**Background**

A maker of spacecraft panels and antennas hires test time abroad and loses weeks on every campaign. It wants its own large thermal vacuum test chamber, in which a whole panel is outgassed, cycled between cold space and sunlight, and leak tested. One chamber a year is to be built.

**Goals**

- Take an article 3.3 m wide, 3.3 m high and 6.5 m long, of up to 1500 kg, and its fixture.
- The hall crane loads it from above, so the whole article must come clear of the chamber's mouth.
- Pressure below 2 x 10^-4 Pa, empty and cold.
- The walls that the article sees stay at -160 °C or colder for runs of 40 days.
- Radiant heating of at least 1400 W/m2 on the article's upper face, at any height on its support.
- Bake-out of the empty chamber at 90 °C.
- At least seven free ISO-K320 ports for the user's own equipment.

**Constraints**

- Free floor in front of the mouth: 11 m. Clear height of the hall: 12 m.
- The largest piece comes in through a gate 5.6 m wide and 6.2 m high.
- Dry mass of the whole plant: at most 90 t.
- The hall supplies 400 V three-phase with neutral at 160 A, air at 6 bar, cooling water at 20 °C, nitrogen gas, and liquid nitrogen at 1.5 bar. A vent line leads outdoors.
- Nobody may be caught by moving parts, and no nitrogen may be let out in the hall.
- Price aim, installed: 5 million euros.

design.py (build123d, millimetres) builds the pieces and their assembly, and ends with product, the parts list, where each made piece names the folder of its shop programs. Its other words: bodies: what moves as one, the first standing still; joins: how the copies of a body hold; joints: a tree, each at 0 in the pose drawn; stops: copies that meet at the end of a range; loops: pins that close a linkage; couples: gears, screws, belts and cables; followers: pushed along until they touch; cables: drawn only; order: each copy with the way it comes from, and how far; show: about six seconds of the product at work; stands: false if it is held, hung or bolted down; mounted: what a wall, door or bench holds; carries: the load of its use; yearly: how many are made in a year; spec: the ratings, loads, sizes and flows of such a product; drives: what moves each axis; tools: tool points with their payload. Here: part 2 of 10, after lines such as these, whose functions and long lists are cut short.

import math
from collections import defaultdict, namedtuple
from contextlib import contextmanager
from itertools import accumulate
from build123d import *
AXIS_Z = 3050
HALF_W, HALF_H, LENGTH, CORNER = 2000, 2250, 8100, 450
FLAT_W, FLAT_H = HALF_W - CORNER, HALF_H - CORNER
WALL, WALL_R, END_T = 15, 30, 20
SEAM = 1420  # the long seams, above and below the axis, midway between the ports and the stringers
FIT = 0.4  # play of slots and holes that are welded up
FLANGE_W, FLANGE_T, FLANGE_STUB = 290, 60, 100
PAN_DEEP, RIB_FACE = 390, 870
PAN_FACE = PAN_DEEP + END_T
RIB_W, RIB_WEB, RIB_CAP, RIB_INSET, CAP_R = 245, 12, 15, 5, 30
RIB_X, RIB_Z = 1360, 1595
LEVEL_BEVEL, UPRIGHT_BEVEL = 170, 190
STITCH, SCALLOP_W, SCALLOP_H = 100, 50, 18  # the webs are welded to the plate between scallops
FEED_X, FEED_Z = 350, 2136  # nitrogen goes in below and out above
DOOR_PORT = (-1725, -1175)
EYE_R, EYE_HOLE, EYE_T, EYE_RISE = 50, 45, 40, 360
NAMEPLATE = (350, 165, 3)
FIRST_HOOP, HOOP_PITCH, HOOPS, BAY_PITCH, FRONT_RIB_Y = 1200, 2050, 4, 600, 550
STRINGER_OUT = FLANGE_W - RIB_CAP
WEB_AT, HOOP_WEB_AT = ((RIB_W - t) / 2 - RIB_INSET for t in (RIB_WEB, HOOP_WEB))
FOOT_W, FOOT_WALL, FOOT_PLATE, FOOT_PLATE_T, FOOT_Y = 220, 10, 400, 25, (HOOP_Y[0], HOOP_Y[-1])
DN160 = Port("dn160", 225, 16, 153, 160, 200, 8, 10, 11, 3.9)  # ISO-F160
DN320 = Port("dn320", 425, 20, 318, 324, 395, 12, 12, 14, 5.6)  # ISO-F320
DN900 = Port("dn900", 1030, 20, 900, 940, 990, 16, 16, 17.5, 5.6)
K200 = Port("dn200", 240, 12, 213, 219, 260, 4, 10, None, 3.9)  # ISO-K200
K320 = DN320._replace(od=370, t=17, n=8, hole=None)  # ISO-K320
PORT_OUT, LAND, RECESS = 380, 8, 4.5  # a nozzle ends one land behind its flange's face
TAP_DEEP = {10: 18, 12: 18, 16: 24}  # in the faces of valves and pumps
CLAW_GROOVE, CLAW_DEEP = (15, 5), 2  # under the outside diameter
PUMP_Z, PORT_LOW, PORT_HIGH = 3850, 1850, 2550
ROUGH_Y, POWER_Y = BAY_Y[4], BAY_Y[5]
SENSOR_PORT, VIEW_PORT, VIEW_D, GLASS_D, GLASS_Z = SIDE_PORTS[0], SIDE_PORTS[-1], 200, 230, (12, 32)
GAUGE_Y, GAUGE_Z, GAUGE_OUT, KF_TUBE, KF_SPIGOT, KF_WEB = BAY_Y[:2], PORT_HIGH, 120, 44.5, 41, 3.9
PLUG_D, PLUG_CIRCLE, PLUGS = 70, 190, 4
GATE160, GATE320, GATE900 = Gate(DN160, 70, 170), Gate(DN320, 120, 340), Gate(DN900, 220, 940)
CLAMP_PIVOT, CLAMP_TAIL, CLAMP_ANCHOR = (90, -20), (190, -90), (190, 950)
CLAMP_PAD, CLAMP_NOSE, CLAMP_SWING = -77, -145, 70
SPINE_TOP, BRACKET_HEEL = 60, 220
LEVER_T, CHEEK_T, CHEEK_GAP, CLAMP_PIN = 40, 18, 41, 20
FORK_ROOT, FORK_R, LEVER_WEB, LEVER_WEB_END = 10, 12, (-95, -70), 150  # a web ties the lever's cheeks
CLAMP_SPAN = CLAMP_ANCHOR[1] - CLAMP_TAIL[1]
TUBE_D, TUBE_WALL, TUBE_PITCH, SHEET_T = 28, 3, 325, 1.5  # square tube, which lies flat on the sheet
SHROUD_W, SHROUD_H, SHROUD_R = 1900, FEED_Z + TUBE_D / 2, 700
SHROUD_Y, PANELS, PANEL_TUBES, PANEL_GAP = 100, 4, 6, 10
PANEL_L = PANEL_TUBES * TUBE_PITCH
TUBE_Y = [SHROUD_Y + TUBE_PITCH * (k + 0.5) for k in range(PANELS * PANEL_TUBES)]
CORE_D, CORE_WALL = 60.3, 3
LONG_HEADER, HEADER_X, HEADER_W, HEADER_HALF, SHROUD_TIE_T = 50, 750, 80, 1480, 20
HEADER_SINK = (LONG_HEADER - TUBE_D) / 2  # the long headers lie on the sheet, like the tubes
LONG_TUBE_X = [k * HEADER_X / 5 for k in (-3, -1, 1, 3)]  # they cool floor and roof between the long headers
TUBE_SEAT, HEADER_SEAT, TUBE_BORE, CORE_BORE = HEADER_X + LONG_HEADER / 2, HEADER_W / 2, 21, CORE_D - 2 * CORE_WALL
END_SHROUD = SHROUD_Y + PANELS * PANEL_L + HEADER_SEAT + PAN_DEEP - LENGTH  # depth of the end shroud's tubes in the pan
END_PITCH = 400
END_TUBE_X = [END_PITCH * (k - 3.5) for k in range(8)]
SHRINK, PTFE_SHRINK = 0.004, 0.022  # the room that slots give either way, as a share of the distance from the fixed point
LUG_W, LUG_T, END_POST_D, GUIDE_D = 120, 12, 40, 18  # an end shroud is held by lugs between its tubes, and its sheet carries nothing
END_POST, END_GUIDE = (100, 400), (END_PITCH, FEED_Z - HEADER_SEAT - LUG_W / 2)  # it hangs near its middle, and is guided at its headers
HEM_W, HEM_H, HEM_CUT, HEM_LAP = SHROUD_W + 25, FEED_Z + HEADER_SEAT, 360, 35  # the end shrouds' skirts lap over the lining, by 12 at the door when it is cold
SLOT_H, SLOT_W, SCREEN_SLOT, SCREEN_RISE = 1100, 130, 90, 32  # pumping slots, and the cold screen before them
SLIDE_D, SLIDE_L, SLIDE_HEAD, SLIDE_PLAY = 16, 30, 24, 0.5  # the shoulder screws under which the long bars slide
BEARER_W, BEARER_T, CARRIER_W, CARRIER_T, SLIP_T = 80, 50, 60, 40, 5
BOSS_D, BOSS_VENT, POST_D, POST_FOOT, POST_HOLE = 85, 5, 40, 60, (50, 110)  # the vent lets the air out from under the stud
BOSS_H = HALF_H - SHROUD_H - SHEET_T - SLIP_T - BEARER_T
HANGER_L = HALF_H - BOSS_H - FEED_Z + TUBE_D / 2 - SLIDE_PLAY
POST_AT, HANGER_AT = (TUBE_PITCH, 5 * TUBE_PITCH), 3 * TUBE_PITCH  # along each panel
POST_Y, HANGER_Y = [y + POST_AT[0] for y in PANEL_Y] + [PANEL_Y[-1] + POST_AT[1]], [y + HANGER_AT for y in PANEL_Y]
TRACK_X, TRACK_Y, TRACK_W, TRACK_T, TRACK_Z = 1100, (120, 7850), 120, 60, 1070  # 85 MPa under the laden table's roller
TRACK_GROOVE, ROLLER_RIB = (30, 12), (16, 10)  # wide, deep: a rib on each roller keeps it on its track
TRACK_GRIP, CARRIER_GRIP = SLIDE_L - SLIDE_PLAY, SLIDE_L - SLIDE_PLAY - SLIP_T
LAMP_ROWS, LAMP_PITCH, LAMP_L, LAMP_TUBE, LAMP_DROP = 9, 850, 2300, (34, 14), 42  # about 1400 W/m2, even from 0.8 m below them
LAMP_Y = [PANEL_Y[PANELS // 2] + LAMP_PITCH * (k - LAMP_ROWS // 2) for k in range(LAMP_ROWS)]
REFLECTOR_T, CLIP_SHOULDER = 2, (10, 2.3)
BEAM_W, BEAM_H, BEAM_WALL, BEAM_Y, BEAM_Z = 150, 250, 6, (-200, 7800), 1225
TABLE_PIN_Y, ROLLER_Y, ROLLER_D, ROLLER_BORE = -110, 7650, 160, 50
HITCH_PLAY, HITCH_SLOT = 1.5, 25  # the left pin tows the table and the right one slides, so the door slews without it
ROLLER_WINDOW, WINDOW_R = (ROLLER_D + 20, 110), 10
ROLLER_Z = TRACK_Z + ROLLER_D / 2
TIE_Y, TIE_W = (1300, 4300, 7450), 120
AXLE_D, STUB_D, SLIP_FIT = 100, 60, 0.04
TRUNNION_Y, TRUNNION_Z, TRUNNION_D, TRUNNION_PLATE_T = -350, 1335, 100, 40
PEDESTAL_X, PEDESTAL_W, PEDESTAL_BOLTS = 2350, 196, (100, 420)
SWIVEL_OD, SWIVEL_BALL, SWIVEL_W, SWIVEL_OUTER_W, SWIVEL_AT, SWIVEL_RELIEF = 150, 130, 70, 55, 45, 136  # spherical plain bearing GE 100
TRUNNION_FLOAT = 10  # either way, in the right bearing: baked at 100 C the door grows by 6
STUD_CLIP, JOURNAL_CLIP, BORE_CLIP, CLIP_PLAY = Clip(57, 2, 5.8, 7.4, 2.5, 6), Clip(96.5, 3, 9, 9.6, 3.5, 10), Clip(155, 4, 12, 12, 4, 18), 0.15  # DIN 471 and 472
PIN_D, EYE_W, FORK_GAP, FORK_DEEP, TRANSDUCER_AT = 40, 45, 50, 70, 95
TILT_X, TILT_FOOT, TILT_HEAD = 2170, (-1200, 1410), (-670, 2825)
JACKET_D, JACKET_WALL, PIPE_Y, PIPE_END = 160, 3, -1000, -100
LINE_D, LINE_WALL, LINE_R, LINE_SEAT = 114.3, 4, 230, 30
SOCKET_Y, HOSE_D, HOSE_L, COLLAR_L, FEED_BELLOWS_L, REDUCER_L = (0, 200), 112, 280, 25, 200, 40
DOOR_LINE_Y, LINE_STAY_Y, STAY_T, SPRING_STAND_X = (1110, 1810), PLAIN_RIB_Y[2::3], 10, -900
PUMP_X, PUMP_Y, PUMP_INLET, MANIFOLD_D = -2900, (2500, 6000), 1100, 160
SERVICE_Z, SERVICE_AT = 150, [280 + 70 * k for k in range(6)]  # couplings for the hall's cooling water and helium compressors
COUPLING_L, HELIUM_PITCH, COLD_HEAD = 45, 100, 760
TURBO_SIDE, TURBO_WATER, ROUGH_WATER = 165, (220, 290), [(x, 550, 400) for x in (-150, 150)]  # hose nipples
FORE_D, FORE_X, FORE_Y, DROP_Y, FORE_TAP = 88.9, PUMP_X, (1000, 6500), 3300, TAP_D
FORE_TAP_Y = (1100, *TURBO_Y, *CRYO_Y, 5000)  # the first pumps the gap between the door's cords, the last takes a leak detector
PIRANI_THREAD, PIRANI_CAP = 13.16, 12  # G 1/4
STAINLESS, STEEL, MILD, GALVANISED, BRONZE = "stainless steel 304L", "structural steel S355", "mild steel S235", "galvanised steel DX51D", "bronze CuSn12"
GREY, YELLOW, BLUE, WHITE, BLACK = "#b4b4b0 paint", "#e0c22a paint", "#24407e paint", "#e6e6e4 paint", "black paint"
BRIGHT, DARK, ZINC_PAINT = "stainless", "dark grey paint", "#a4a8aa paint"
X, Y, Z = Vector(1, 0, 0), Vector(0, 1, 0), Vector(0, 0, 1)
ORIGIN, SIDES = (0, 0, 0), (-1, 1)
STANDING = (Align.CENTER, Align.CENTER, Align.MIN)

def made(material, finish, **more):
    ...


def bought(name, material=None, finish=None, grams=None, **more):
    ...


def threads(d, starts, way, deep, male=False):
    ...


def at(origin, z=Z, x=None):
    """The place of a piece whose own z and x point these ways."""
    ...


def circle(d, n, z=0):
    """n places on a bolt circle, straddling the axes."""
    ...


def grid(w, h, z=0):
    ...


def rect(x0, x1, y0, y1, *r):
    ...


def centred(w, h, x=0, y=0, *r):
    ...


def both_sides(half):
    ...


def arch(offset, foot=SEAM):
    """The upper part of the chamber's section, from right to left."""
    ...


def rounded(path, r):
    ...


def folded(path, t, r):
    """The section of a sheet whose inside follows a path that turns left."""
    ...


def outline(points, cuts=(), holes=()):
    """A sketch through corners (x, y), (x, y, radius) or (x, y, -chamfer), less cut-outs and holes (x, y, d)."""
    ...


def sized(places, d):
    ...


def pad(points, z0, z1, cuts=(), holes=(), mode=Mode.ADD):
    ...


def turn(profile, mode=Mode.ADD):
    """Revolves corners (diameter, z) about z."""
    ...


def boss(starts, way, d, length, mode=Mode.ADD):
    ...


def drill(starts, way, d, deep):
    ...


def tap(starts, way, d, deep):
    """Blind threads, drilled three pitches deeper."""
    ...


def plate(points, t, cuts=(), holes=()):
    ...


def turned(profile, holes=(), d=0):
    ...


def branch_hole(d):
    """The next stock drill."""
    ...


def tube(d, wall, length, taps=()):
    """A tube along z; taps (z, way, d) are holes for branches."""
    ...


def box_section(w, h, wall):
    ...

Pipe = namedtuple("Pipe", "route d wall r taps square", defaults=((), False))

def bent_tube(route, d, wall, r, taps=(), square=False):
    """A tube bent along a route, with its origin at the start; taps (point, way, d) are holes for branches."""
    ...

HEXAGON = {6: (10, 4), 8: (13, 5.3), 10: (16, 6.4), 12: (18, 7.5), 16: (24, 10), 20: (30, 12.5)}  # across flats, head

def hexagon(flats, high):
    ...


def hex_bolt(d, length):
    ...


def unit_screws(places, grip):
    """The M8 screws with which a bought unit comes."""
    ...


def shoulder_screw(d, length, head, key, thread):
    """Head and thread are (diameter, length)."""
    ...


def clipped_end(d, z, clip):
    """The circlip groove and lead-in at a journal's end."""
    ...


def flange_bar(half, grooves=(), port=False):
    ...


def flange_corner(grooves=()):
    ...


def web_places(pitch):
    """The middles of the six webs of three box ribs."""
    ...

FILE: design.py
@made(STAINLESS, GREY, inside=BRIGHT)
def make_door_flange_head():
    return flange_bar(FLAT_W)


@made(STAINLESS, GREY, inside=BRIGHT)
def make_door_flange_corner():
    return flange_corner()


@made(STAINLESS, GREY, inside=BRIGHT)
def make_door_rim_arch():
    return plate(folded(arch(0), WALL, WALL_R), PAN_DEEP - FLANGE_T)


@made(STAINLESS, GREY, inside=BRIGHT)
def make_door_rim_side():
    return plate(rect(-SEAM, SEAM, FLANGE_T, PAN_DEEP), WALL)


def end_plate(side, holes):
    upper = [(side * x, y, WALL_R + WALL) for x, y in arch(WALL)[1:3]] + [(0, HALF_H + WALL)]
    return plate([(x, -y, *r) for x, y, *r in upper[::-1]] + upper, END_T, holes=holes)


@made(STAINLESS, GREY, inside=BRIGHT)
def make_end_plate_with_port():
    return end_plate(-1, [(*DOOR_PORT, K200.tube + FIT)])


@made(STAINLESS, GREY, inside=BRIGHT)
def make_end_plate_with_feeds():
    return end_plate(1, [(FEED_X, s * FEED_Z, JACKET_D + FIT) for s in SIDES])


def rib_back(half, bevel):
    """The line under a rib's cap, from flange to flange."""
    end, face = half + FLANGE_W - RIB_CAP, RIB_FACE - RIB_CAP
    return both_sides([(end, FLANGE_T), (end, face - bevel), (end - bevel, face)])


def rib_web(half, bevel, crossing, slot_from):
    """The webs of crossing ribs are slotted half way into each other."""
    slots = [centred(RIB_WEB + FIT, RIB_FACE - RIB_CAP - PAN_FACE + FIT, x, slot_from) for x in web_places(crossing)]
    scallops = [x for x in range(STITCH // 2, half - SCALLOP_W // 2, STITCH) if min(abs(x - web) for web in web_places(crossing)) > SCALLOP_W]
    root = [(x + side * (SCALLOP_W - rise) / 2, PAN_FACE + rise) for x in scallops[::-1] for side, rise in ((1, 0), (1, SCALLOP_H), (-1, SCALLOP_H), (-1, 0))]
    return plate(rounded(rib_back(half, bevel), CAP_R) + both_sides([(half + WALL, FLANGE_T), (half + WALL, PAN_FACE), *root])[::-1], RIB_WEB, slots)


@made(STAINLESS, GREY)
def make_upright_rib_web():
    return rib_web(HALF_H, UPRIGHT_BEVEL, RIB_Z, RIB_FACE - RIB_CAP)


@made(STAINLESS, GREY)
def make_level_rib_web():
    return rib_web(HALF_W, LEVEL_BEVEL, RIB_X, PAN_FACE)


@made(STAINLESS, GREY)
def make_level_rib_cap():
    return plate(folded(rib_back(HALF_W, LEVEL_BEVEL), RIB_CAP, CAP_R), RIB_W)


@made(STAINLESS, GREY)
def make_upright_rib_cap():
    return plate(centred(RIB_W, RIB_Z - RIB_W), RIB_CAP)


@made(STAINLESS, GREY)
def make_upright_rib_end_cap():
    return plate(folded(rib_back(HALF_H, UPRIGHT_BEVEL)[:3] + [(RIB_Z + RIB_W / 2, RIB_FACE - RIB_CAP)], RIB_CAP, CAP_R), RIB_W)


@made(STAINLESS, GREY)
def make_lifting_eye():
    shape = [(EYE_R, -EYE_RISE), (EYE_R, EYE_R, 45), (-EYE_R, EYE_R, 45), (-EYE_R, -120, 200), (-130, -EYE_RISE)]
    return plate(shape, EYE_T, holes=[(0, 0, EYE_HOLE)])


@made(STAINLESS, BRIGHT)
def make_nameplate():
    return plate(centred(*NAMEPLATE[:2], 0, 0, 5), NAMEPLATE[2])


@made(STAINLESS, GREY)
def make_trunnion_plate():
    return plate(both_sides([(100, -100, 30), (170, 0), (170, 230)]), TRUNNION_PLATE_T, holes=[(0, 0, TRUNNION_D)])  # both are bored in line on the welded door


def trunnion(floats):
    """Its journal lies in a spherical bearing, between a shoulder and a circlip, or free to slide."""
    d, collar, near = TRUNNION_D - SLIP_FIT, TRUNNION_PLATE_T + 8, PEDESTAL_X + SWIVEL_AT - SWIVEL_W / 2 - HALF_W - FLANGE_W
    shoulder, far = near - floats, near + SWIVEL_W + floats
    end = [(d, far), (d - 3, far + 3), (0, far + 3)] if floats else clipped_end(d, far, JOURNAL_CLIP)
    return turned([(0, 0), (d, 0, -2), (d, TRUNNION_PLATE_T), (150, TRUNNION_PLATE_T), (150, collar), (109, collar), (109, shoulder), (d, shoulder), *end])


@made(STAINLESS, BRIGHT)
def make_trunnion():
    return trunnion(0)


@made(STAINLESS, BRIGHT)
def make_floating_trunnion():
    return trunnion(TRUNNION_FLOAT)


def lug_shape(reach):
    return both_sides([(60, -reach), (45, 45, 40)])


@made(STAINLESS, GREY)
def make_tilt_lug():
    return plate(lug_shape(AXIS_Z - RIB_W / 2 + RIB_INSET - TILT_HEAD[1]), 25, holes=[(0, 0, PIN_D)])


@made(STAINLESS, GREY)
def make_tilt_diaphragm():
    """Inside the middle rib, it leads a cylinder's force from the lugs into both webs and the flange"""
    half = WEB_AT - RIB_WEB / 2
    return plate(rect(-half, half, FLANGE_T, 90 - TILT_HEAD[0]), FORK_GAP)


def table_lug_shape(slot):
    return both_sides([(100, -PAN_DEEP - TABLE_PIN_Y), (55, 55 + slot, 45)])


def table_lug(t, slot):
    d = PIN_D + HITCH_PLAY
    with BuildPart() as lug:
        pad(table_lug_shape(slot), 0, t, holes=[(0, s * slot, d) for s in SIDES])
        if slot:
            pad(centred(d, 2 * slot), 0, t, mode=Mode.SUBTRACT)
    return lug.part


@made(STAINLESS, BRIGHT)
def make_table_lug():
    return table_lug(20, 0)


@made(STAINLESS, BRIGHT)
def make_slotted_table_lug():
    return table_lug(40, HITCH_SLOT)


# ======== Door clamps


@made(STAINLESS, GREY)
def make_clamp_bracket():
    """It carries the lever's pivot and the cylinder's anchor, on a spine that lies on the front rib and the first hoop."""
    foot, under, (out, y) = WALL - FLANGE_W, STRINGER_OUT - FLANGE_W, CLAMP_ANCHOR
    cope = [(-40, FLANGE_T), (0, FLANGE_T + 12, 4)]  # clears the flange's edge
    head = [(0, 10), (20, 10), (50, -60, 30), (130, -60, 35), (130, 40, 40), (SPINE_TOP, 140, 60)]
    ear = [(SPINE_TOP, y - 60, 20), (out + 30, y - 28, 25), (out + 30, y + 28, 25), (SPINE_TOP, y + 60, 20)]
    spine = [(SPINE_TOP, FIRST_HOOP, -40), (under, FIRST_HOOP), (under, BRACKET_HEEL, 20), (foot, BRACKET_HEEL)]
    return plate([(foot, FLANGE_T), *cope, *head, *ear, *spine], LEVER_T, holes=sized((CLAMP_PIVOT, CLAMP_ANCHOR), CLAMP_PIN))


@made(STEEL, GREY, threads=threads(20, [(CLAMP_PAD, CLAMP_NOSE, 0)], Y, 45) + threads(16, [(*p, -CHEEK_GAP / 2) for p in (CLAMP_PIVOT, CLAMP_TAIL)], -Z, CHEEK_T))
def make_clamp_lever():
    half, pins = CHEEK_GAP / 2 + CHEEK_T, [CLAMP_PIVOT, CLAMP_TAIL]
    with BuildPart() as lever:
        shape = [(-110, -100, 8), (-110, CLAMP_NOSE, 8), (-40, CLAMP_NOSE), (60, -175, 60), (225, -120, 28), (225, -60, 28), (125, 10, 30), (55, 10, 30), (45, -100, 25)]
        pad(shape, -half, half, holes=sized(pins, 16))
        for root, floor, way in ((FORK_ROOT, LEVER_WEB[1], Y), (FORK_ROOT, LEVER_WEB[0], -Y), (LEVER_WEB_END, LEVER_WEB[1], -Y)):
            slot = outline(rect(root, 260, -CHEEK_GAP / 2, CHEEK_GAP / 2, FORK_R))
            extrude(Plane.XZ.offset(-floor) * slot, amount=110, dir=way, mode=Mode.SUBTRACT)
        drill(pins, Z, CLAMP_PIN, half)
        drill([(CLAMP_PAD, CLAMP_NOSE, 0)], Y, 20, 50)
    return lever.part


@bought("clamping spindle M20 x 120 with lock nut", "steel", "zinc steel", 400, threads=threads(20, [(0, 0, -35)], -Z, 85, male=True))
def make_pressure_screw():
    with BuildPart() as screw:
        add(hex_bolt(20, 120))
        with BuildSketch(Plane.XY.offset(-35)):
            RegularPolygon(15, 6, major_radius=False)
        extrude(amount=18)  # lock nut
    return screw.part


@bought("shoulder screw ISO 7379 20 x 60, M16, with thread-locking patch", "steel", "zinc steel", 250, threads=threads(16, [(0, 0, -60)], -Z, 22, male=True))
def make_shoulder_screw():
    return shoulder_screw(CLAMP_PIN, 60, (30, 14), 10, (16, 22))


AIR_CYLINDER = "air cylinder ISO 15552 125 x 160, long rod with eye, rear fork, reed switches, 6 bar"


@bought(AIR_CYLINDER, "aluminium", "aluminium", 9500, threads=threads(16, [(0, 0, -CHEEK_GAP / 2)], -Z, CHEEK_T))
def make_clamp_cylinder_barrel():
    half = CHEEK_GAP / 2 + CHEEK_T
    with BuildPart() as barrel:
        pad([(-24, -24, 20), (90, -24), (90, 24), (-24, 24, 20)], -half, half, holes=[(0, 0, 16)])  # rear fork
        pad(centred(140, 60), -CHEEK_GAP / 2, CHEEK_GAP / 2, mode=Mode.SUBTRACT)
        drill([ORIGIN], Z, CLAMP_PIN, half)
        boss([(90, 0, 0)], X, 133, 320)
        with Locations((115, 0, 0), (385, 0, 0)):
            Box(50, 140, 140)
        boss([(410, 0, 0)], X, 60, 40)
        drill([(140, 0, 0)], X, 32.2, 310)
    return barrel.part


@bought(AIR_CYLINDER, "steel, hard chromed", "chrome", 4500)
def make_clamp_cylinder_rod():
    with BuildPart() as rod:
        pad([(24, -24, 20), (-70, -20), (-70, 20), (24, 24, 20)], -LEVER_T / 2, LEVER_T / 2, holes=[(0, 0, CLAMP_PIN)])
        boss([(-70, 0, 0)], -X, 32, CLAMP_SPAN - 370)
    return rod.part


# ======== Ports. A flange's face lies on z = 0


def nozzle(port):
    return tube(port.tube, (port.tube - port.bore) / 2, PORT_OUT - LAND)


def claw_groove(port, back):
    turn(rect(*(port.od - under for under in CLAW_GROOVE), back - CLAW_DEEP, back + CLAW_DEEP), Mode.SUBTRACT)


def port_flange(port):
    with BuildPart() as flange:
        turn([(port.bore, 0), (port.od, 0), (port.od, -port.t), (port.tube + FIT, -port.t), (port.tube + FIT, -LAND), (port.bore, -LAND)])
        if port.hole:
            drill(circle(port.pcd, port.n), -Z, port.hole, port.t)
        else:
            claw_groove(port, -port.t)
    return flange.part


def blank(port, plugs=()):
    with BuildPart() as disc:
        turn([(0, RECESS), (port.bore, RECESS), (port.bore, 0), (port.od, 0), (port.od, port.t), (0, port.t)])
        claw_groove(port, port.t)
        if plugs:
            drill(plugs, Z, PLUG_D + FIT, port.t)
    return disc.part


def double_claw(port):
    """Two jaws and their bolt, pushed up to the flanges' rim at x = 0."""
    grip, off, d = port.t + port.web / 2, (port.pcd - port.od) / 2, port.screw
    with BuildPart() as claw:
        for s in SIDES:
            jaw = [(-8, grip), (0, grip), (0, 1), (off + d, 1), (off + d, grip + 7, 3), (-8, grip + 7, -4)]
            extrude(Plane.XZ * outline([(x, s * z, *r) for x, z, *r in jaw]), amount=1.5 * d, both=True)
            flats, high = HEXAGON[d]
            pad([(x + off, y) for x, y, _ in circle(flats / math.cos(math.pi / 6), 6)], *sorted((s * (grip + 7), s * (grip + 7 + high))))
        boss([(off, 0, -grip - 7)], Z, d, 2 * grip + 14 + d)
    return claw.part


def centring_ring(port):
    lip, out = port.bore - 0.3, port.bore + 26
    return turned([(lip - 4, -2), (lip, -2), (lip, 0), (out, 0), (out, port.web), (lip, port.web), (lip, port.web + 2), (lip - 4, port.web + 2)])


def tapped_face(port, z=0, way=Z):
    return threads(port.screw, circle(port.pcd, port.n, z), way, TAP_DEEP[port.screw])


@made(STAINLESS, GREY)
def make_nozzle_dn160():
    return nozzle(DN160)


@made(STAINLESS, GREY)
def make_nozzle_dn200():
    return nozzle(K200)


@made(STAINLESS, GREY)
def make_nozzle_dn320():
    return nozzle(DN320)


@made(STAINLESS, GREY)
def make_nozzle_dn900():
    return nozzle(DN900)


@made(STAINLESS, BRIGHT)
def make_flange_dn160():
    return port_flange(DN160)


@made(STAINLESS, BRIGHT)
def make_flange_dn320():
    return port_flange(DN320)


@made(STAINLESS, BRIGHT)
def make_flange_dn900():
    return port_flange(DN900)


@made(STAINLESS, BRIGHT)
def make_claw_flange_dn200():
    return port_flange(K200)


@made(STAINLESS, BRIGHT)
def make_claw_flange_dn320():
    return port_flange(K320)


@bought("double claw clamp with M10 bolt and nut, for two ISO-K200 flanges", "steel", "zinc steel", 75)
def make_claw_dn200():
    return double_claw(K200)


@bought("double claw clamp with M12 bolt and nut, for two ISO-K320 flanges", "steel", "zinc steel", 122)
def make_claw_dn320():
    return double_claw(K320)


@bought("flange seal ISO160: FKM O-ring between stainless inner and outer rings", "stainless steel 304", BRIGHT, 110)
def make_centring_ring_dn160():
    return centring_ring(DN160)


@bought("flange seal ISO200: FKM O-ring between stainless inner and outer rings", "stainless steel 304", BRIGHT, 150)
def make_centring_ring_dn200():
    return centring_ring(K200)


@bought("flange seal ISO320: FKM O-ring between stainless inner and outer rings", "stainless steel 304", BRIGHT, 380)
def make_centring_ring_dn320():
    return centring_ring(DN320)


@bought("flange seal DN900: FKM O-ring between stainless inner and outer rings", "stainless steel 304", BRIGHT, 1100)
def make_centring_ring_dn900():
    return centring_ring(DN900)


@made(STAINLESS, BRIGHT)
def make_blank_dn200():
    return blank(K200)


@made(STAINLESS, BRIGHT)
def make_blank_dn320():
    return blank(K320)


@made(STAINLESS, BRIGHT)
def make_sensor_feedthrough_plate():
    return blank(K320, circle(PLUG_CIRCLE, PLUGS))


@made(STAINLESS, BRIGHT)
def make_power_feedthrough_plate():
    return blank(K200, [ORIGIN])


VIEWPORT = "viewport on an ISO-K320 flange, fused quartz, 200 clear"


@bought(VIEWPORT, "stainless steel 304", BRIGHT, 11000)
def make_viewport_flange():
    with BuildPart() as flange:
        add(blank(K320))
        turn([(0, K320.t), (280, K320.t), (280, 40, -2), (0, 40)])
        drill([ORIGIN], Z, VIEW_D, 40)
        turn(rect(0, GLASS_D, *GLASS_Z), Mode.SUBTRACT)
    return flange.part


@bought(VIEWPORT, "quartz glass", "clear", 1800)
def make_viewport_glass():
    return turned(rect(0, GLASS_D, *GLASS_Z))


def feedthrough():
    return turned([(0, -20), (PLUG_D, -20), (PLUG_D, 0), (84, 0), (84, 6), (60, 6), (60, 25), (68, 25), (68, 55), (40, 75), (0, 75)])


@bought("weldable multi-pin vacuum feedthrough, 70 body, 500 V 10 A", "stainless steel 304", BRIGHT, 900)
def make_feedthrough():
    return feedthrough()


@bought("weldable power vacuum feedthrough, 18 pins, 70 body, 500 V 16 A", "stainless steel 304", BRIGHT, 950)
def make_power_feedthrough():
    return feedthrough()


@made(STAINLESS, BRIGHT)
def make_gauge_stub():
    back = -3 - (55 - KF_TUBE) / 2 * math.tan(math.radians(15))  # KF40, ISO 2861
    spigot = [(38, -GAUGE_OUT), (KF_SPIGOT, -GAUGE_OUT), (KF_SPIGOT, WALL - GAUGE_OUT), (KF_TUBE, WALL - GAUGE_OUT)]
    return turned([*spigot, (KF_TUBE, back), (55, -3), (55, 0), (41.2, 0), (41.2, -2.5), (38, -2.5)])


@bought("flange seal KF40: FKM O-ring between stainless inner and outer rings", "stainless steel 304", BRIGHT, 15)
def make_centring_ring_kf40():
    return turned([(39, -2), (41, -2), (41, 0), (53, 0), (53, KF_WEB), (41, KF_WEB), (41, KF_WEB + 2), (39, KF_WEB + 2)])


@bought("wide range vacuum gauge KF40, 1e-7 to 1e5 Pa, 24 V 2 W", "stainless steel 304", BRIGHT, 750)
def make_vacuum_gauge():
    return turned([(0, 40), (38, 40), (38, 2.5), (41.2, 2.5), (41.2, 0), (55, 0), (55, 3), (KF_TUBE, 4.4), (KF_TUBE, 25), (66, 25), (66, 130, 5), (0, 130)])


KF_CLAMP = "KF clamp KF32/40, two hinged jaws, wing nut"


def kf_jaw(s):
    """Half a ring with the flanges' 15 degree groove, its lug, and its knuckle of the hinge."""
    Cylinder(35, 16)
    pad(rect(27, 49, -9, 9), -8, 8)
    turn([(0, -8), (47, -8), (47, -6.04), (57, -4.7), (57, 4.7), (47, 6.04), (47, 8), (0, 8)], Mode.SUBTRACT)
    pad(centred(100, 42, 0, -20 * s), -8, 8, mode=Mode.SUBTRACT)
    boss([(-39, 0, 0)], Z * s, 12, 8)
    drill([(-39, 0, 0)], -Z * s, 12.4, 8)


@bought(KF_CLAMP, "aluminium", "aluminium", 35)
def make_gauge_clamp_jaw():
    with BuildPart() as jaw:
        kf_jaw(1)
        drill([(43, 0, 0)], Y, 6.4, 9)
    return jaw.part


@bought(KF_CLAMP, "aluminium", "aluminium", 45)
def make_gauge_clamp_jaw_with_nut():
    with BuildPart() as jaw:
        kf_jaw(-1)
        boss([(43, 13, 0)], -Y, 6, 38)  # swing bolt and wing nut
        boss([(43, -9, 0)], -Y, 11, 8)
        pad(centred(3, 10, 43, -18), -13, 13)
    return jaw.part


# ======== Valves and pumps


def gate_casing(gate, top):
    """Two tapped faces and the flat casing in which the gate rises along y."""
    port, half = gate.port, gate.port.od / 2
    boss([ORIGIN], Z, port.od, gate.face)
    pad([(-half, -half - 5, half / 3), (half, -half - 5, half / 3), (half + 5, 0), (half + 5, top), (-half - 5, top), (-half - 5, 0)], 0.15 * gate.face, 0.85 * gate.face)


def gate_room(gate):
    port, half = gate.port, gate.port.bore / 2 + 10.2
    pad(rect(-half, half, -half, half + gate.stroke, half - 1), 0.38 * gate.face, 0.62 * gate.face, mode=Mode.SUBTRACT)
    drill([ORIGIN], Z, port.bore, gate.face)
    drill(circle(port.pcd, port.n), Z, port.screw, TAP_DEEP[port.screw])
    drill(circle(port.pcd, port.n, gate.face), -Z, port.screw, TAP_DEEP[port.screw])


def gate_valve(gate):
    top = gate.port.od / 2 + gate.stroke
    with BuildPart() as valve:
        gate_casing(gate, top)
        pad(centred(gate.port.od + 30, 24, 0, top), 0, gate.face)  # bonnet
        boss([(0, top, gate.face / 2)], Y, 0.8 * gate.face, gate.stroke + 110)  # air cylinder
        gate_room(gate)
    return valve.part


def gate_disc(gate):
    return turned(rect(0, gate.port.bore + 20, 0.38 * gate.face + 0.1, 0.62 * gate.face - 0.1))


def gate_threads(gate):
    return tapped_face(gate.port) + tapped_face(gate.port, gate.face, -Z)


ROUGH_VALVE, TURBO_VALVE, CRYO_VALVE = (f"vacuum gate valve {size} with air cylinder, 6 bar" for size in ("ISO-F160", "ISO-F320", "DN900"))


@bought(ROUGH_VALVE, "stainless steel 304", BRIGHT, 14000, threads=gate_threads(GATE160))
def make_roughing_valve_body():
    return gate_valve(GATE160)


@bought(ROUGH_VALVE, "stainless steel 304", BRIGHT, 2500)
def make_roughing_valve_gate():
    return gate_disc(GATE160)


@bought(TURBO_VALVE, "stainless steel 304", BRIGHT, 85000, threads=gate_threads(GATE320))
def make_turbo_valve_body():
    return gate_valve(GATE320)


@bought(TURBO_VALVE, "stainless steel 304", BRIGHT, 14000)
def make_turbo_valve_gate():
    return gate_disc(GATE320)


@bought(CRYO_VALVE, "stainless steel 304", BRIGHT, 820000, threads=gate_threads(GATE900))
def make_cryo_valve_body():
    top, wide, face = 1480, DN900.od + 130, GATE900.face
    with BuildPart() as valve:
        gate_casing(GATE900, top)
        for y in range(640, top + 1, 168):  # ribs and bonnet flange
            pad(centred(wide, 30, 0, y), -20, face + 40)
        pad(rect(-wide / 2 + 30, wide / 2 - 30, top, top + 380), 30, face - 30)  # lever housing
        for k in range(6):
            pad(centred(30, 380, 200 * k - 500, top + 190), -10, face + 40)
        pad(centred(wide, 30, 0, top + 395), -20, face + 40)
        boss([(-wide / 2 - 40, top + 410, face / 2)], -Y, 140, 1100)  # air cylinder
        gate_room(GATE900)
    return valve.part


@bought(CRYO_VALVE, "stainless steel 304", BRIGHT, 130000)
def make_cryo_valve_gate():
    return gate_disc(GATE900)


def pump_case(port, d, deep):
    turn([(0, 90), (port.bore, 90), (port.bore, 0), (port.od, 0), (port.od, port.t), (d, port.t), (d, deep, -15), (0, deep)])
    drill(circle(port.pcd, port.n), Z, port.hole, port.t)


@bought("cryopump DN900, 28000 l/s, cold head 400 V 0.3 kW, with temperature diodes on both stages and its own gauge", "stainless steel 304", WHITE, 380000)
def make_cryopump():
    with BuildPart() as pump:
        pump_case(DN900, 940, 480)
        turn([(0, 480), (260, 480), (260, 505), (150, 505), (150, 620), (210, 620), (210, COLD_HEAD, -15), (0, COLD_HEAD)])  # cold head
        boss([(0, 0, 690)], X, 130, 230)
        boss([(0, -460, 290)], -Y, 45, 70)  # regeneration port
        boss([(s * HELIUM_PITCH / 2, 0, COLD_HEAD) for s in SIDES], Z, 30, COUPLING_L)  # helium couplings
    return pump.part


@bought("weld-on multi-coupling plate, self-sealing, 25 bar: two DN20 for water, four DN12 for helium", "stainless steel 304", BRIGHT, 12000)
def make_service_couplings():
    with BuildPart() as unit:
        pad(rect(-FOOT_W / 3, SERVICE_AT[-1] + 50, -50, 50, 10), 0, 15)
        boss([(x, 0, -COUPLING_L) for x in SERVICE_AT], Z, 32, 2 * COUPLING_L + 15)
        boss([(x, 0, 15) for x in SERVICE_AT], Z, 46, 20)
    return unit.part


@bought("turbomolecular pump ISO-F320 with its drive, 2500 l/s, backing KF40, 230 V 1.2 kW, 24 V start input, speed and fault outputs", "stainless steel 304", BRIGHT, 80000)
def make_turbopump_case():
    with BuildPart() as pump:
        pump_case(DN320, 350, 340)
        boss([(0, -TURBO_SIDE, 270)], -Y, 45, 70)  # backing port
        boss([(-TURBO_SIDE, 0, z) for z in TURBO_WATER], -X, 16, COUPLING_L)
        turn([(0, 340), (440, 340), (440, 450, -12), (0, 450)])  # drive
        boss(circle(280, 6, 450), Z, 13, 8)
    return pump.part


@bought("vent valve on an ISO-K200 flange, with filter and silencer, 24 V 8 W", "stainless steel 304", BRIGHT, 16000)
def make_vent_valve():
    with BuildPart() as valve:
        add(blank(K200))
        turn([(0, K200.t), (170, K200.t), (170, 150), (90, 170), (90, 200), (200, 200), (200, 420, 20), (0, 420)])
        boss([(0, 60, 105)], Y, 80, 170)
        drill([ORIGIN], Z, 150, 60)
    return valve.part


ROUGHING_SET = "roughing set: lobe booster 2000 m3/h on a dry screw pump, with an inlet valve that its spring shuts when the set stops, inlet ISO-F160, 400 V 15 kW"
ROUGH_MOTORS, ROUGH_BOLTS = [at(p, -Y, Z) for p in ((-90, -400, 340), (-85, -330, 800))], circle(325, 8)


@bought(ROUGHING_SET, "cast iron", DARK, 1100000, threads=tapped_face(DN160, PUMP_INLET, -Z))
def make_roughing_pumps():
    with BuildPart() as pumps:
        pad(rect(-350, 350, -1050, 650, 30), 0, 100, holes=[(x, y - 200, 18) for x, y, _ in grid(620, 1600)])  # skid
        pad(rect(-200, 200, -350, 450), 100, 200)
        boss([(s * 90, -400, 340) for s in SIDES], Y, 380, 950)  # screw pump
        for y in range(-300, 500, 150):
            boss([(s * 90, y, 340) for s in SIDES], Y, 420, 30)
        boss([(0, 0, 450)], Z, 200, PUMP_INLET - 472)
        boss([(s * 85, -330, 800) for s in SIDES], Y, 360, 760)  # booster
        boss([(0, 0, PUMP_INLET)], -Z, DN160.od, 22)
        boss([(0, 0, PUMP_INLET - 70)], Y, 50, 130)  # the inlet valve's shaft and actuator; its flap is left out
        pad(rect(-45, 45, 120, 250, 8), PUMP_INLET - 110, PUMP_INLET - 30)
        boss([(0, 550, 300)], Y, 76, 100)  # exhaust
        boss(ROUGH_WATER, Y, 20, COUPLING_L)
        add([place * roughing_motor() for place in ROUGH_MOTORS])
        drill([(0, 0, PUMP_INLET)], -Z, DN160.bore, 150)
        drill(circle(DN160.pcd, DN160.n, PUMP_INLET), -Z, DN160.screw, TAP_DEEP[DN160.screw])
    return pumps.part


def finned_motor(d, z0, z1):
    """Frame, fins and fan cowl of a three-phase motor along z."""
    cowl = z1 - 0.3 * (z1 - z0)
    turn([(0, z0), (1.1 * d, z0), (1.1 * d, z0 + 12), (0.86 * d, z0 + 12), (0.86 * d, cowl), (d, cowl), (d, z1, -0.07 * d), (0, z1)])
    with Locations((0, 0, z0 + 25)):
        with PolarLocations(0.44 * d, 16):
            Box(0.1 * d, 0.03 * d, cowl - z0 - 25, align=STANDING)


def roughing_motor():
    with BuildPart() as motor:
        finned_motor(320, 0, 560)
        pad(rect(130, 230, -80, 80, 10), 120, 290)
        unit_screws(ROUGH_BOLTS, 12)
    return motor.part


@bought("vacuum angle valve DN40, weld end and KF40, 24 V 8 W", "stainless steel 304", BRIGHT, 1400)
def make_foreline_valve():
    with BuildPart() as valve:
        turn([(0, 40), (34, 40), (34, 0), (FORE_TAP, 0), (FORE_TAP, 45), (65, 45), (65, 110), (FORE_TAP, 110), (FORE_TAP, 137), (55, 137), (55, 140), (0, 140)])
        boss([(0, 0, 78)], -X, 58, 130)
    return valve.part


MANIFOLD_FOOT = PUMP_INLET + DN160.web + DN160.t
ROUGH_START = -HALF_W - PORT_OUT - 2 * DN160.web - GATE160.face
ROUGH_D, ROUGH_BORE, ROUGH_SEAT, ROUGH_BELLOWS_D, ROUGH_BELLOWS_L = 114.3, 108.3, 52, 140, 150
DROP_FOOT = PORT_LOW + 70
MANIFOLD_ROUTE = [(PUMP_X, PUMP_Y[0], MANIFOLD_FOOT), (PUMP_X, PUMP_Y[0], PORT_LOW), (PUMP_X, PUMP_Y[1], PORT_LOW), (PUMP_X, PUMP_Y[1], MANIFOLD_FOOT)]
MANIFOLD = Pipe(MANIFOLD_ROUTE, MANIFOLD_D, 6, 350, [((PUMP_X, ROUGH_Y, PORT_LOW), X, ROUGH_D), ((PUMP_X, DROP_Y, PORT_LOW), Z, CORE_D)])


@made(STAINLESS, BRIGHT)
def make_roughing_manifold():
    return bent_tube(*MANIFOLD)


@made(STAINLESS, BRIGHT)
def make_roughing_branch():
    return tube(ROUGH_D, 3, ROUGH_START - DN160.t - ROUGH_BELLOWS_L - COLLAR_L - PUMP_X - ROUGH_SEAT)


@made("stainless steel 316L", BRIGHT)
def make_roughing_bellows():
    return turned(rect(ROUGH_BORE, ROUGH_BELLOWS_D, 0, ROUGH_BELLOWS_L))  # keeps the pumps' shaking from the shell


def weld_end(bellows, pipe, bore):
    """Leads from a bellows' last fold to its pipe"""
    return turned([(bore, 0), (bellows, 0), (bellows, 10), (pipe, 16), (pipe, COLLAR_L), (bore, COLLAR_L)])


@made(STAINLESS, BRIGHT)
def make_roughing_collar():
    return weld_end(ROUGH_BELLOWS_D, ROUGH_D, ROUGH_BORE)


def butt_flange(bore):
    port = DN160
    return turned([(bore, RECESS), (port.bore, RECESS), (port.bore, 0), (port.od, 0), (port.od, port.t), (bore, port.t)], circle(port.pcd, port.n), port.hole)


@made(STAINLESS, BRIGHT)
def make_reducing_flange():
    return butt_flange(ROUGH_BORE)


@made(STAINLESS, BRIGHT)
def make_manifold_flange():
    return butt_flange(MANIFOLD_D - 12)


@made(STAINLESS, BRIGHT)
def make_foreline():
    taps = [(y - FORE_Y[0], -Y, FORE_TAP) for y in FORE_TAP_Y]
    return tube(FORE_D, CORE_WALL, FORE_Y[1] - FORE_Y[0], taps + [(DROP_Y - FORE_Y[0], Y, CORE_D)])


@made(STAINLESS, BRIGHT)
def make_foreline_cap():
    return turned(rect(0, FORE_D, 0, 5))

@made(STAINLESS, BRIGHT, threads=threads(PIRANI_THREAD, [ORIGIN], Z, PIRANI_CAP))
def make_foreline_gauge_cap():
    return turned(rect(PIRANI_THREAD, FORE_D, 0, PIRANI_CAP))


@bought("Pirani vacuum gauge G 1/4 with FKM seal, 0.05 to 1e5 Pa, 24 V 1 W", "stainless steel 304", BRIGHT, 200, threads=threads(PIRANI_THREAD, [ORIGIN], -Z, 10, male=True))
def make_foreline_gauge():
    with BuildPart() as gauge:
        hexagon(19, 10)
        turn([(0, -10), (PIRANI_THREAD, -10), (PIRANI_THREAD, 0), (16, 0), (16, 30), (42, 30), (42, 90, 3), (0, 90)])
        drill([(0, 0, -10)], Z, 7, 45)
    return gauge.part


@made(STAINLESS, BRIGHT)
def make_foreline_drop():
    return tube(CORE_D, CORE_WALL, AXIS_Z - LINE_SEAT - DROP_FOOT)


def pipe_bracket(reach, d):
    """An arm whose end cradles a pipe from below; the pipe's axis is the origin."""
    return plate([(-d / 2 - 20, 0), (-d / 2 - 20, -d / 2 - 25, 20), (reach, -d / 2 - 45), (reach, 0)], STAY_T, holes=[(0, 0, d)])


@made(STAINLESS, GREY)
def make_foreline_bracket():
    return pipe_bracket(-FORE_X - HALF_W - FLANGE_W, FORE_D)


# ======== Shrouds: stainless tubes brazed to copper sheet, black toward the article


def up_and_over(lower, r):
    """A square tube that rises from the bottom header and comes back at the top one."""
    return Pipe(lower + [(x, -y, -z) for x, y, z in lower[::-1]], TUBE_D, TUBE_WALL, r, square=True)


SHROUD_TUBE = up_and_over([(TUBE_SEAT, 0, -FEED_Z), (SHROUD_W - TUBE_D / 2, 0, -FEED_Z)], SHROUD_R - TUBE_D / 2)
END_LOOP = up_and_over([(HEADER_HALF + 5, -FEED_Z, 0), (HEADER_HALF + 100, -FEED_Z, 0), (HEADER_HALF + 310, 210 - FEED_Z, 0)], 85)


@made(STAINLESS, BLACK)
def make_shroud_tube():
    return bent_tube(*SHROUD_TUBE)


def shroud_panel(side):
    """Half of one length of the lining; it runs from z = 0 to -PANEL_L."""
    path = [(PANEL_GAP / 2, -SHROUD_H), (SHROUD_W, -SHROUD_H), (SHROUD_W, SHROUD_H), (PANEL_GAP / 2, SHROUD_H)]
    with BuildPart() as panel:
        pad(folded([(side * x, side * y) for x, y in path], SHEET_T, SHROUD_R), PANEL_GAP / 2 - PANEL_L, -PANEL_GAP / 2)
        for height, places in ((-SHROUD_H, POST_AT), (SHROUD_H, [HANGER_AT])):
            with BuildSketch(Plane.XZ.offset(-height)):
                with Locations(*[(side * TRACK_X, -a) for a in places]):
                    SlotOverall(POST_HOLE[1], POST_HOLE[0], rotation=90)
            extrude(amount=5, both=True, mode=Mode.SUBTRACT)
        if side < 0:  # pumping slots between the tubes, and the viewport's sight hole
            with Locations(*[(-SHROUD_W, PUMP_Z - AXIS_Z, -TUBE_PITCH * k) for k in range(1, PANEL_TUBES)]):
                Box(10, SLOT_H, SLOT_W, mode=Mode.SUBTRACT)
            drill([(-SHROUD_W, VIEW_PORT[1] - AXIS_Z, -((VIEW_PORT[0] - SHROUD_Y) % PANEL_L))], -X, VIEW_D, SHEET_T)
    return panel.part


@made("copper", BLACK)
def make_shroud_panel():
    return shroud_panel(1)


@made("copper", BLACK)
def make_slotted_shroud_panel():
    return shroud_panel(-1)


@made("copper", BLACK)
def make_pumping_screen():
    """A hat section along z, brazed on the tubes. Its slots stand midway between the panels', so gas passes and the warm wall is hidden"""
    t, r, half, length = SHEET_T, 10, SLOT_H / 2 + 50, len(TUBE_Y) * TUBE_PITCH
    under, over = [(half + 40, 0), (half, 0, r + t), (half, SCREEN_RISE, r)], [(half + 40, t), (half + t, t, r), (half + t, SCREEN_RISE + t, r + t)]
    with BuildPart() as screen:
        pad(both_sides(over) + both_sides(under)[::-1], PANEL_GAP / 2, length - PANEL_GAP / 2)
        with Locations(*[(0, SCREEN_RISE, y - SHROUD_Y) for y in TUBE_Y]):
            Box(SLOT_H, 10, SCREEN_SLOT, mode=Mode.SUBTRACT)
    return screen.part


def square_tube(w, wall, length):
    pad(centred(w, w), 0, length, [centred(w - 2 * wall, w - 2 * wall)])


def long_header(side):
    """Along z from its mitre, with the tubes toward +x and the sheet on this side in y."""
    with BuildPart() as header:
        square_tube(LONG_HEADER, CORE_WALL, PANELS * PANEL_L)
        split(bisect_by=Plane((0, 0, LONG_HEADER / 2), z_dir=Z + X), keep=Keep.TOP)
        drill([(0, side * HEADER_SINK, y - SHROUD_Y) for y in TUBE_Y], X, TUBE_BORE, LONG_HEADER)
    return header.part


@made(STAINLESS, BLACK)
def make_shroud_header():
    return long_header(1)


@made(STAINLESS, BLACK)
def make_mirrored_shroud_header():
    return long_header(-1)


@made(STAINLESS, BLACK)
def make_shroud_cross_header():
    """Joins two long headers at the front; the long tubes meet it from +x."""
    middle = HEADER_X + LONG_HEADER / 2
    with BuildPart() as header:
        square_tube(LONG_HEADER, CORE_WALL, 2 * middle)
        for s in SIDES:
            split(bisect_by=Plane((0, 0, middle + s * HEADER_X), z_dir=Z * s + X), keep=Keep.BOTTOM)
        drill([(0, HEADER_SINK, middle + x) for x in LONG_TUBE_X], X, TUBE_BORE, LONG_HEADER)
    return header.part


@made(STAINLESS, BLACK)
def make_long_shroud_tube():
    with BuildPart() as piece:
        square_tube(TUBE_D, TUBE_WALL, PANELS * PANEL_L - LONG_HEADER)
    return piece.part


@made(STAINLESS, BLACK)
def make_shroud_tie():
    """Bridges the long headers between two panels, and carries the long tubes; y counts from the sheet"""
    step, top = HEADER_X - LONG_HEADER / 2 - FIT, LONG_HEADER + 20
    return plate(both_sides([(step, TUBE_D), (step, LONG_HEADER), (TUBE_SEAT, LONG_HEADER), (TUBE_SEAT, top)]), SHROUD_TIE_T)


def end_header(feed, tee=False):
    """Along z, with the tubes toward -y. The feed enters from +x, the long headers and tubes from -x."""
    with BuildPart() as header:
        square_tube(HEADER_W, CORE_WALL, 2 * HEADER_HALF)
        drill([(0, 0, HEADER_HALF + x) for x in END_TUBE_X], -Y, TUBE_BORE, HEADER_W)
        drill([(0, 0, HEADER_HALF + feed)], X, branch_hole(CORE_BORE), HEADER_W)
        if tee:
            drill([(0, -HEADER_SINK, HEADER_HALF + s * HEADER_X) for s in SIDES], -X, 2 * TUBE_BORE, HEADER_W)
            drill([(0, 0, HEADER_HALF + x) for x in LONG_TUBE_X], -X, TUBE_BORE, HEADER_W)
    return header.part


@made(STAINLESS, BLACK)
def make_door_top_header():
    return end_header(-FEED_X)


@made(STAINLESS, BLACK)
def make_door_bottom_header():
    return end_header(FEED_X)


@made(STAINLESS, BLACK)
def make_rear_top_header():
    return end_header(-FEED_X, tee=True)


@made(STAINLESS, BLACK)
def make_rear_bottom_header():
    return end_header(FEED_X, tee=True)


@made(STAINLESS, BLACK)
def make_end_header_cap():
    return plate(centred(HEADER_W, HEADER_W), 5, holes=[(0, 0, TUBE_BORE)])


@made(STAINLESS, BLACK)
def make_end_shroud_tube():
    with BuildPart() as piece:
        square_tube(TUBE_D, TUBE_WALL, 2 * (FEED_Z - HEADER_SEAT))
    return piece.part


@made(STAINLESS, BLACK)
def make_end_shroud_loop():
    return bent_tube(*END_LOOP)


@made(STAINLESS, BLACK)
def make_end_shroud_lug():
    """Welded in between two tubes. It is bolted to two posts by its holes, or slides on a guide by its slot"""
    with BuildPart() as lug:
        pad(centred(END_PITCH - TUBE_D, LUG_W), 0, LUG_T, holes=[(s * END_POST[0], 0, 14) for s in SIDES])
        with BuildSketch():
            SlotCenterToCenter(2 * math.ceil(SHRINK * (END_POST[1] + END_GUIDE[1])), GUIDE_D + 3, rotation=90)
        extrude(amount=LUG_T, mode=Mode.SUBTRACT)
    return lug.part


def end_sheet(guides, cuts=()):
    """The posts and guides pass through it without touching."""
    high, wide, slant = FEED_Z - HEADER_SEAT - 10, HEM_W + 7, HEM_W + HEM_H - HEM_CUT + 9
    upper = [(wide, slant - wide), (slant - high, high), (PANEL_GAP / 2, high)]
    posts = [END_POST, *[(END_GUIDE[0], t * END_GUIDE[1]) for t in guides]]
    return plate([(x, -y) for x, y in upper[::-1]] + upper, SHEET_T, cuts, sized(posts, END_POST_D + 24))


def shroud_skirt(start, deep, notched=False):
    """Half way round, from header to header; its free edge lies at z = 0."""
    upper = [(HEM_W, HEM_H - HEM_CUT), (HEM_W - HEM_CUT, HEM_H), (start, HEM_H)]
    with BuildPart() as skirt:
        pad(folded([(x, -y) for x, y in upper[::-1]] + upper, SHEET_T, WALL_R), 0, deep)
        if notched:  # clears the bearers' ends
            with Locations(*[(TRACK_X, t * HEM_H, 0) for t in SIDES]):
                Box(BEARER_W + 40, 10, 2 * HEM_LAP, mode=Mode.SUBTRACT)
    return skirt.part


HEM_DEEP = {name: gap + PANEL_GAP / 2 + TUBE_D / 2 + HEM_LAP for name, gap in (("Door", END_SHROUD + SHROUD_Y), ("Rear", HEADER_SEAT))}


@made("copper", BLACK)
def make_door_shroud_skirt():
    return shroud_skirt(PANEL_GAP / 2, HEM_DEEP["Door"], notched=True)


@made("copper", BLACK)
def make_rear_shroud_skirt():
    return shroud_skirt(HEADER_HALF - HEADER_W, HEM_DEEP["Rear"])  # the headers themselves close floor and roof


@made("copper", BLACK)
def make_door_shroud_sheet():
    return end_sheet([-1], [centred(BEAM_W + 4, BEAM_H, TRACK_X, BEAM_Z - AXIS_Z, 10)])


@made("copper", BLACK)
def make_rear_shroud_sheet():
    return end_sheet(SIDES)


@made(STAINLESS, BRIGHT, threads=threads(20, [(0, 0, BOSS_H)], -Z, BOSS_H))
def make_wall_boss():
    with BuildPart() as piece:
        turn(rect(20, BOSS_D, 0, BOSS_H))
        drill([(0, 0, 10)], X, BOSS_VENT, BOSS_D)
    return piece.part


POST_THREAD, GUIDE_THREAD, POST_STUD, POST_RELIEF, POST_VENT = 26, 36, 26, 5, 3


def vented_post(profile, top, thread=POST_THREAD):
    """Tapped M12 at its top; a cross hole lets the air out from under the screw."""
    with BuildPart() as post:
        turn(profile + [(profile[-1][0], top, -0.5), (0, top)])
        tap([(0, 0, top)], -Z, 12, thread)
        drill([(0, 0, top - thread - POST_VENT)], X, POST_VENT, POST_D)
    return post.part


def stand_off(length):
    return vented_post([(0, -POST_STUD), (20, -POST_STUD, -2), (20, -POST_RELIEF), (16.4, -POST_RELIEF), (16.4, 0), (POST_D, 0)], length)


STAND_OFF_THREAD = threads(20, [(0, 0, -POST_RELIEF)], -Z, POST_STUD - POST_RELIEF, male=True)
TRACK_POST_L = TRACK_Z - TRACK_T - (AXIS_Z - HALF_H + BOSS_H)
END_POST_L = PAN_DEEP - END_SHROUD - TUBE_D / 2


@made(STAINLESS, BRIGHT, threads=STAND_OFF_THREAD)
def make_shroud_hanger():
    return stand_off(HANGER_L)


END_POST_FOOT = [(0, 0), (POST_FOOT, 0), (POST_FOOT, 10), (END_POST_D, 16)]  # 55 MPa under the full door shroud; each lets 25 W through


@made(STAINLESS, BRIGHT)
def make_end_shroud_post():
    return vented_post(END_POST_FOOT, END_POST_L)


@made(STAINLESS, BRIGHT)
def make_end_shroud_guide():
    """Its bolt seats on the spigot, and leaves the lug free to slide."""
    return vented_post(END_POST_FOOT + [(END_POST_D, END_POST_L), (GUIDE_D, END_POST_L)], END_POST_L + LUG_T + SLIDE_PLAY, GUIDE_THREAD)


@made(STAINLESS, BRIGHT, threads=STAND_OFF_THREAD)
def make_track_post():
    return stand_off(TRACK_POST_L)


def shrink_slots(posts, w, shrink=SHRINK):
    """The last post locates a bar; at the others it has room to shrink and grow."""
    return [centred(w, w + 2 * math.ceil(shrink * (posts[-1] - y)), 0, y, w / 2 - 0.5) for y in posts]


def long_bar(w, t, slots):
    return plate(rect(-w / 2, w / 2, *TRACK_Y), t, slots)


def screwed_bar(w, t, posts, grip):
    """Slotted for the shoulder screws, whose heads are sunk."""
    with BuildPart() as bar:
        add(long_bar(w, t, shrink_slots(posts, SLIDE_D + 1)))
        for pocket in shrink_slots(posts, SLIDE_HEAD + 2):
            pad(pocket, grip, t, mode=Mode.SUBTRACT)
    return bar.part


@made(STAINLESS, BRIGHT)
def make_shroud_carrier():
    with BuildPart() as carrier:
        add(screwed_bar(CARRIER_W, CARRIER_T, HANGER_Y, CARRIER_GRIP))
        drill([(0, y, CARRIER_T) for y in LAMP_Y], -Z, 8, 16)
        drill([(0, y, 0) for y in LAMP_Y], Z, 6.8, CARRIER_T)  # through, to let the air out
    return carrier.part


@made("PTFE", "white plastic")
def make_slip_strip():
    return long_bar(CARRIER_W, SLIP_T, shrink_slots(HANGER_Y, SLIDE_D + 1, PTFE_SHRINK))


@made(STAINLESS, BRIGHT)
def make_shroud_bearer():
    return long_bar(BEARER_W, BEARER_T, shrink_slots(POST_Y, POST_D + 2))


@made("PTFE", "white plastic")
def make_bearer_slip_strip():
    return long_bar(BEARER_W, SLIP_T, shrink_slots(POST_Y, POST_D + 2, PTFE_SHRINK))


@made(STAINLESS, BRIGHT)
def make_table_track():
    wide, deep = TRACK_GROOVE
    with BuildPart() as track:
        add(screwed_bar(TRACK_W, TRACK_T, POST_Y, TRACK_GRIP))
        pad(rect(-wide / 2, wide / 2, *TRACK_Y), TRACK_T - deep, TRACK_T, mode=Mode.SUBTRACT)
    return track.part


# ======== Heat flux lamps. Each lies along z, under the carriers' faces at y = 0


@made("aluminium 1050-H14", "polished aluminium")
def make_lamp_reflector():
    d, under = CLIP_SHOULDER
    with BuildPart() as reflector:
        pad(folded(both_sides([(115, -90), (75, -under)]), REFLECTOR_T, 80), -LAMP_L / 2, LAMP_L / 2)
        for slot in shrink_slots((-TRACK_X, TRACK_X), d + 1):
            extrude(Plane.XZ * outline(slot), amount=under, dir=-Y, mode=Mode.SUBTRACT)
    return reflector.part


@bought("spring clip for a twin tube 34 x 14, on a swivel post with shouldered M8 stud", "stainless steel 301", BRIGHT, 65, threads=threads(8, [ORIGIN], Y, 12, male=True))
def make_lamp_clip():
    """The lamp is pushed in from the side, and lies on the lower leg."""
    (w, high), (d, under) = LAMP_TUBE, CLIP_SHOULDER
    with BuildPart() as clip:
        boss([ORIGIN], Y, 8, 12)
        boss([ORIGIN], -Y, d, LAMP_DROP - high / 2)
        boss([(0, -under, 0)], -Y, 22, 3)
        pad(centred(w + 3, high + 3, 0, -LAMP_DROP), -12, 12, [centred(2 * w, high, w / 2, -LAMP_DROP)])
    return clip.part


@bought("twin-tube quartz heating lamp for vacuum, 34 x 14, 400 V 4000 W, 2300 long, both leads at one end", "quartz glass", "clear", 700)
def make_infrared_lamp():
    w, high = LAMP_TUBE
    with BuildPart() as lamp:
        with Locations(*[(s * (w - high) / 2, 0, 0) for s in SIDES]):
            Cylinder(high / 2, LAMP_L)
        Box(w - high, 3, LAMP_L)
        with Locations(*[(0, 0, s * (LAMP_L - 70) / 2) for s in SIDES]):
            Box(w, high, 70)  # ceramic ends
    return lamp.part


# ======== Table


@made(STAINLESS, BRIGHT)
def make_table_beam():
    with BuildPart() as beam:  # z runs toward the door from the seal plane
        extrude(Pos(0, 0, -BEAM_Y[1]) * box_section(BEAM_W, BEAM_H, BEAM_WALL), amount=BEAM_Y[1] - BEAM_Y[0], dir=Z)
        drill([(-BEAM_W, 0, -TABLE_PIN_Y), (-BEAM_W, ROLLER_Z - BEAM_Z, -ROLLER_Y)], X, PIN_D, 2 * BEAM_W)
        extrude(Plane.ZX * outline(centred(*ROLLER_WINDOW, -ROLLER_Y, 0, WINDOW_R)), amount=BEAM_H, dir=-Y, mode=Mode.SUBTRACT)
    return beam.part


@made(STAINLESS, BRIGHT)
def make_table_tie():
    with BuildPart() as tie:
        extrude(box_section(TIE_W, TIE_W, 5), amount=2 * TRACK_X - BEAM_W, dir=Z)
        drill([(0, 0, TRACK_X - BEAM_W / 2)], -Y, 20, TIE_W)  # vent
    return tie.part
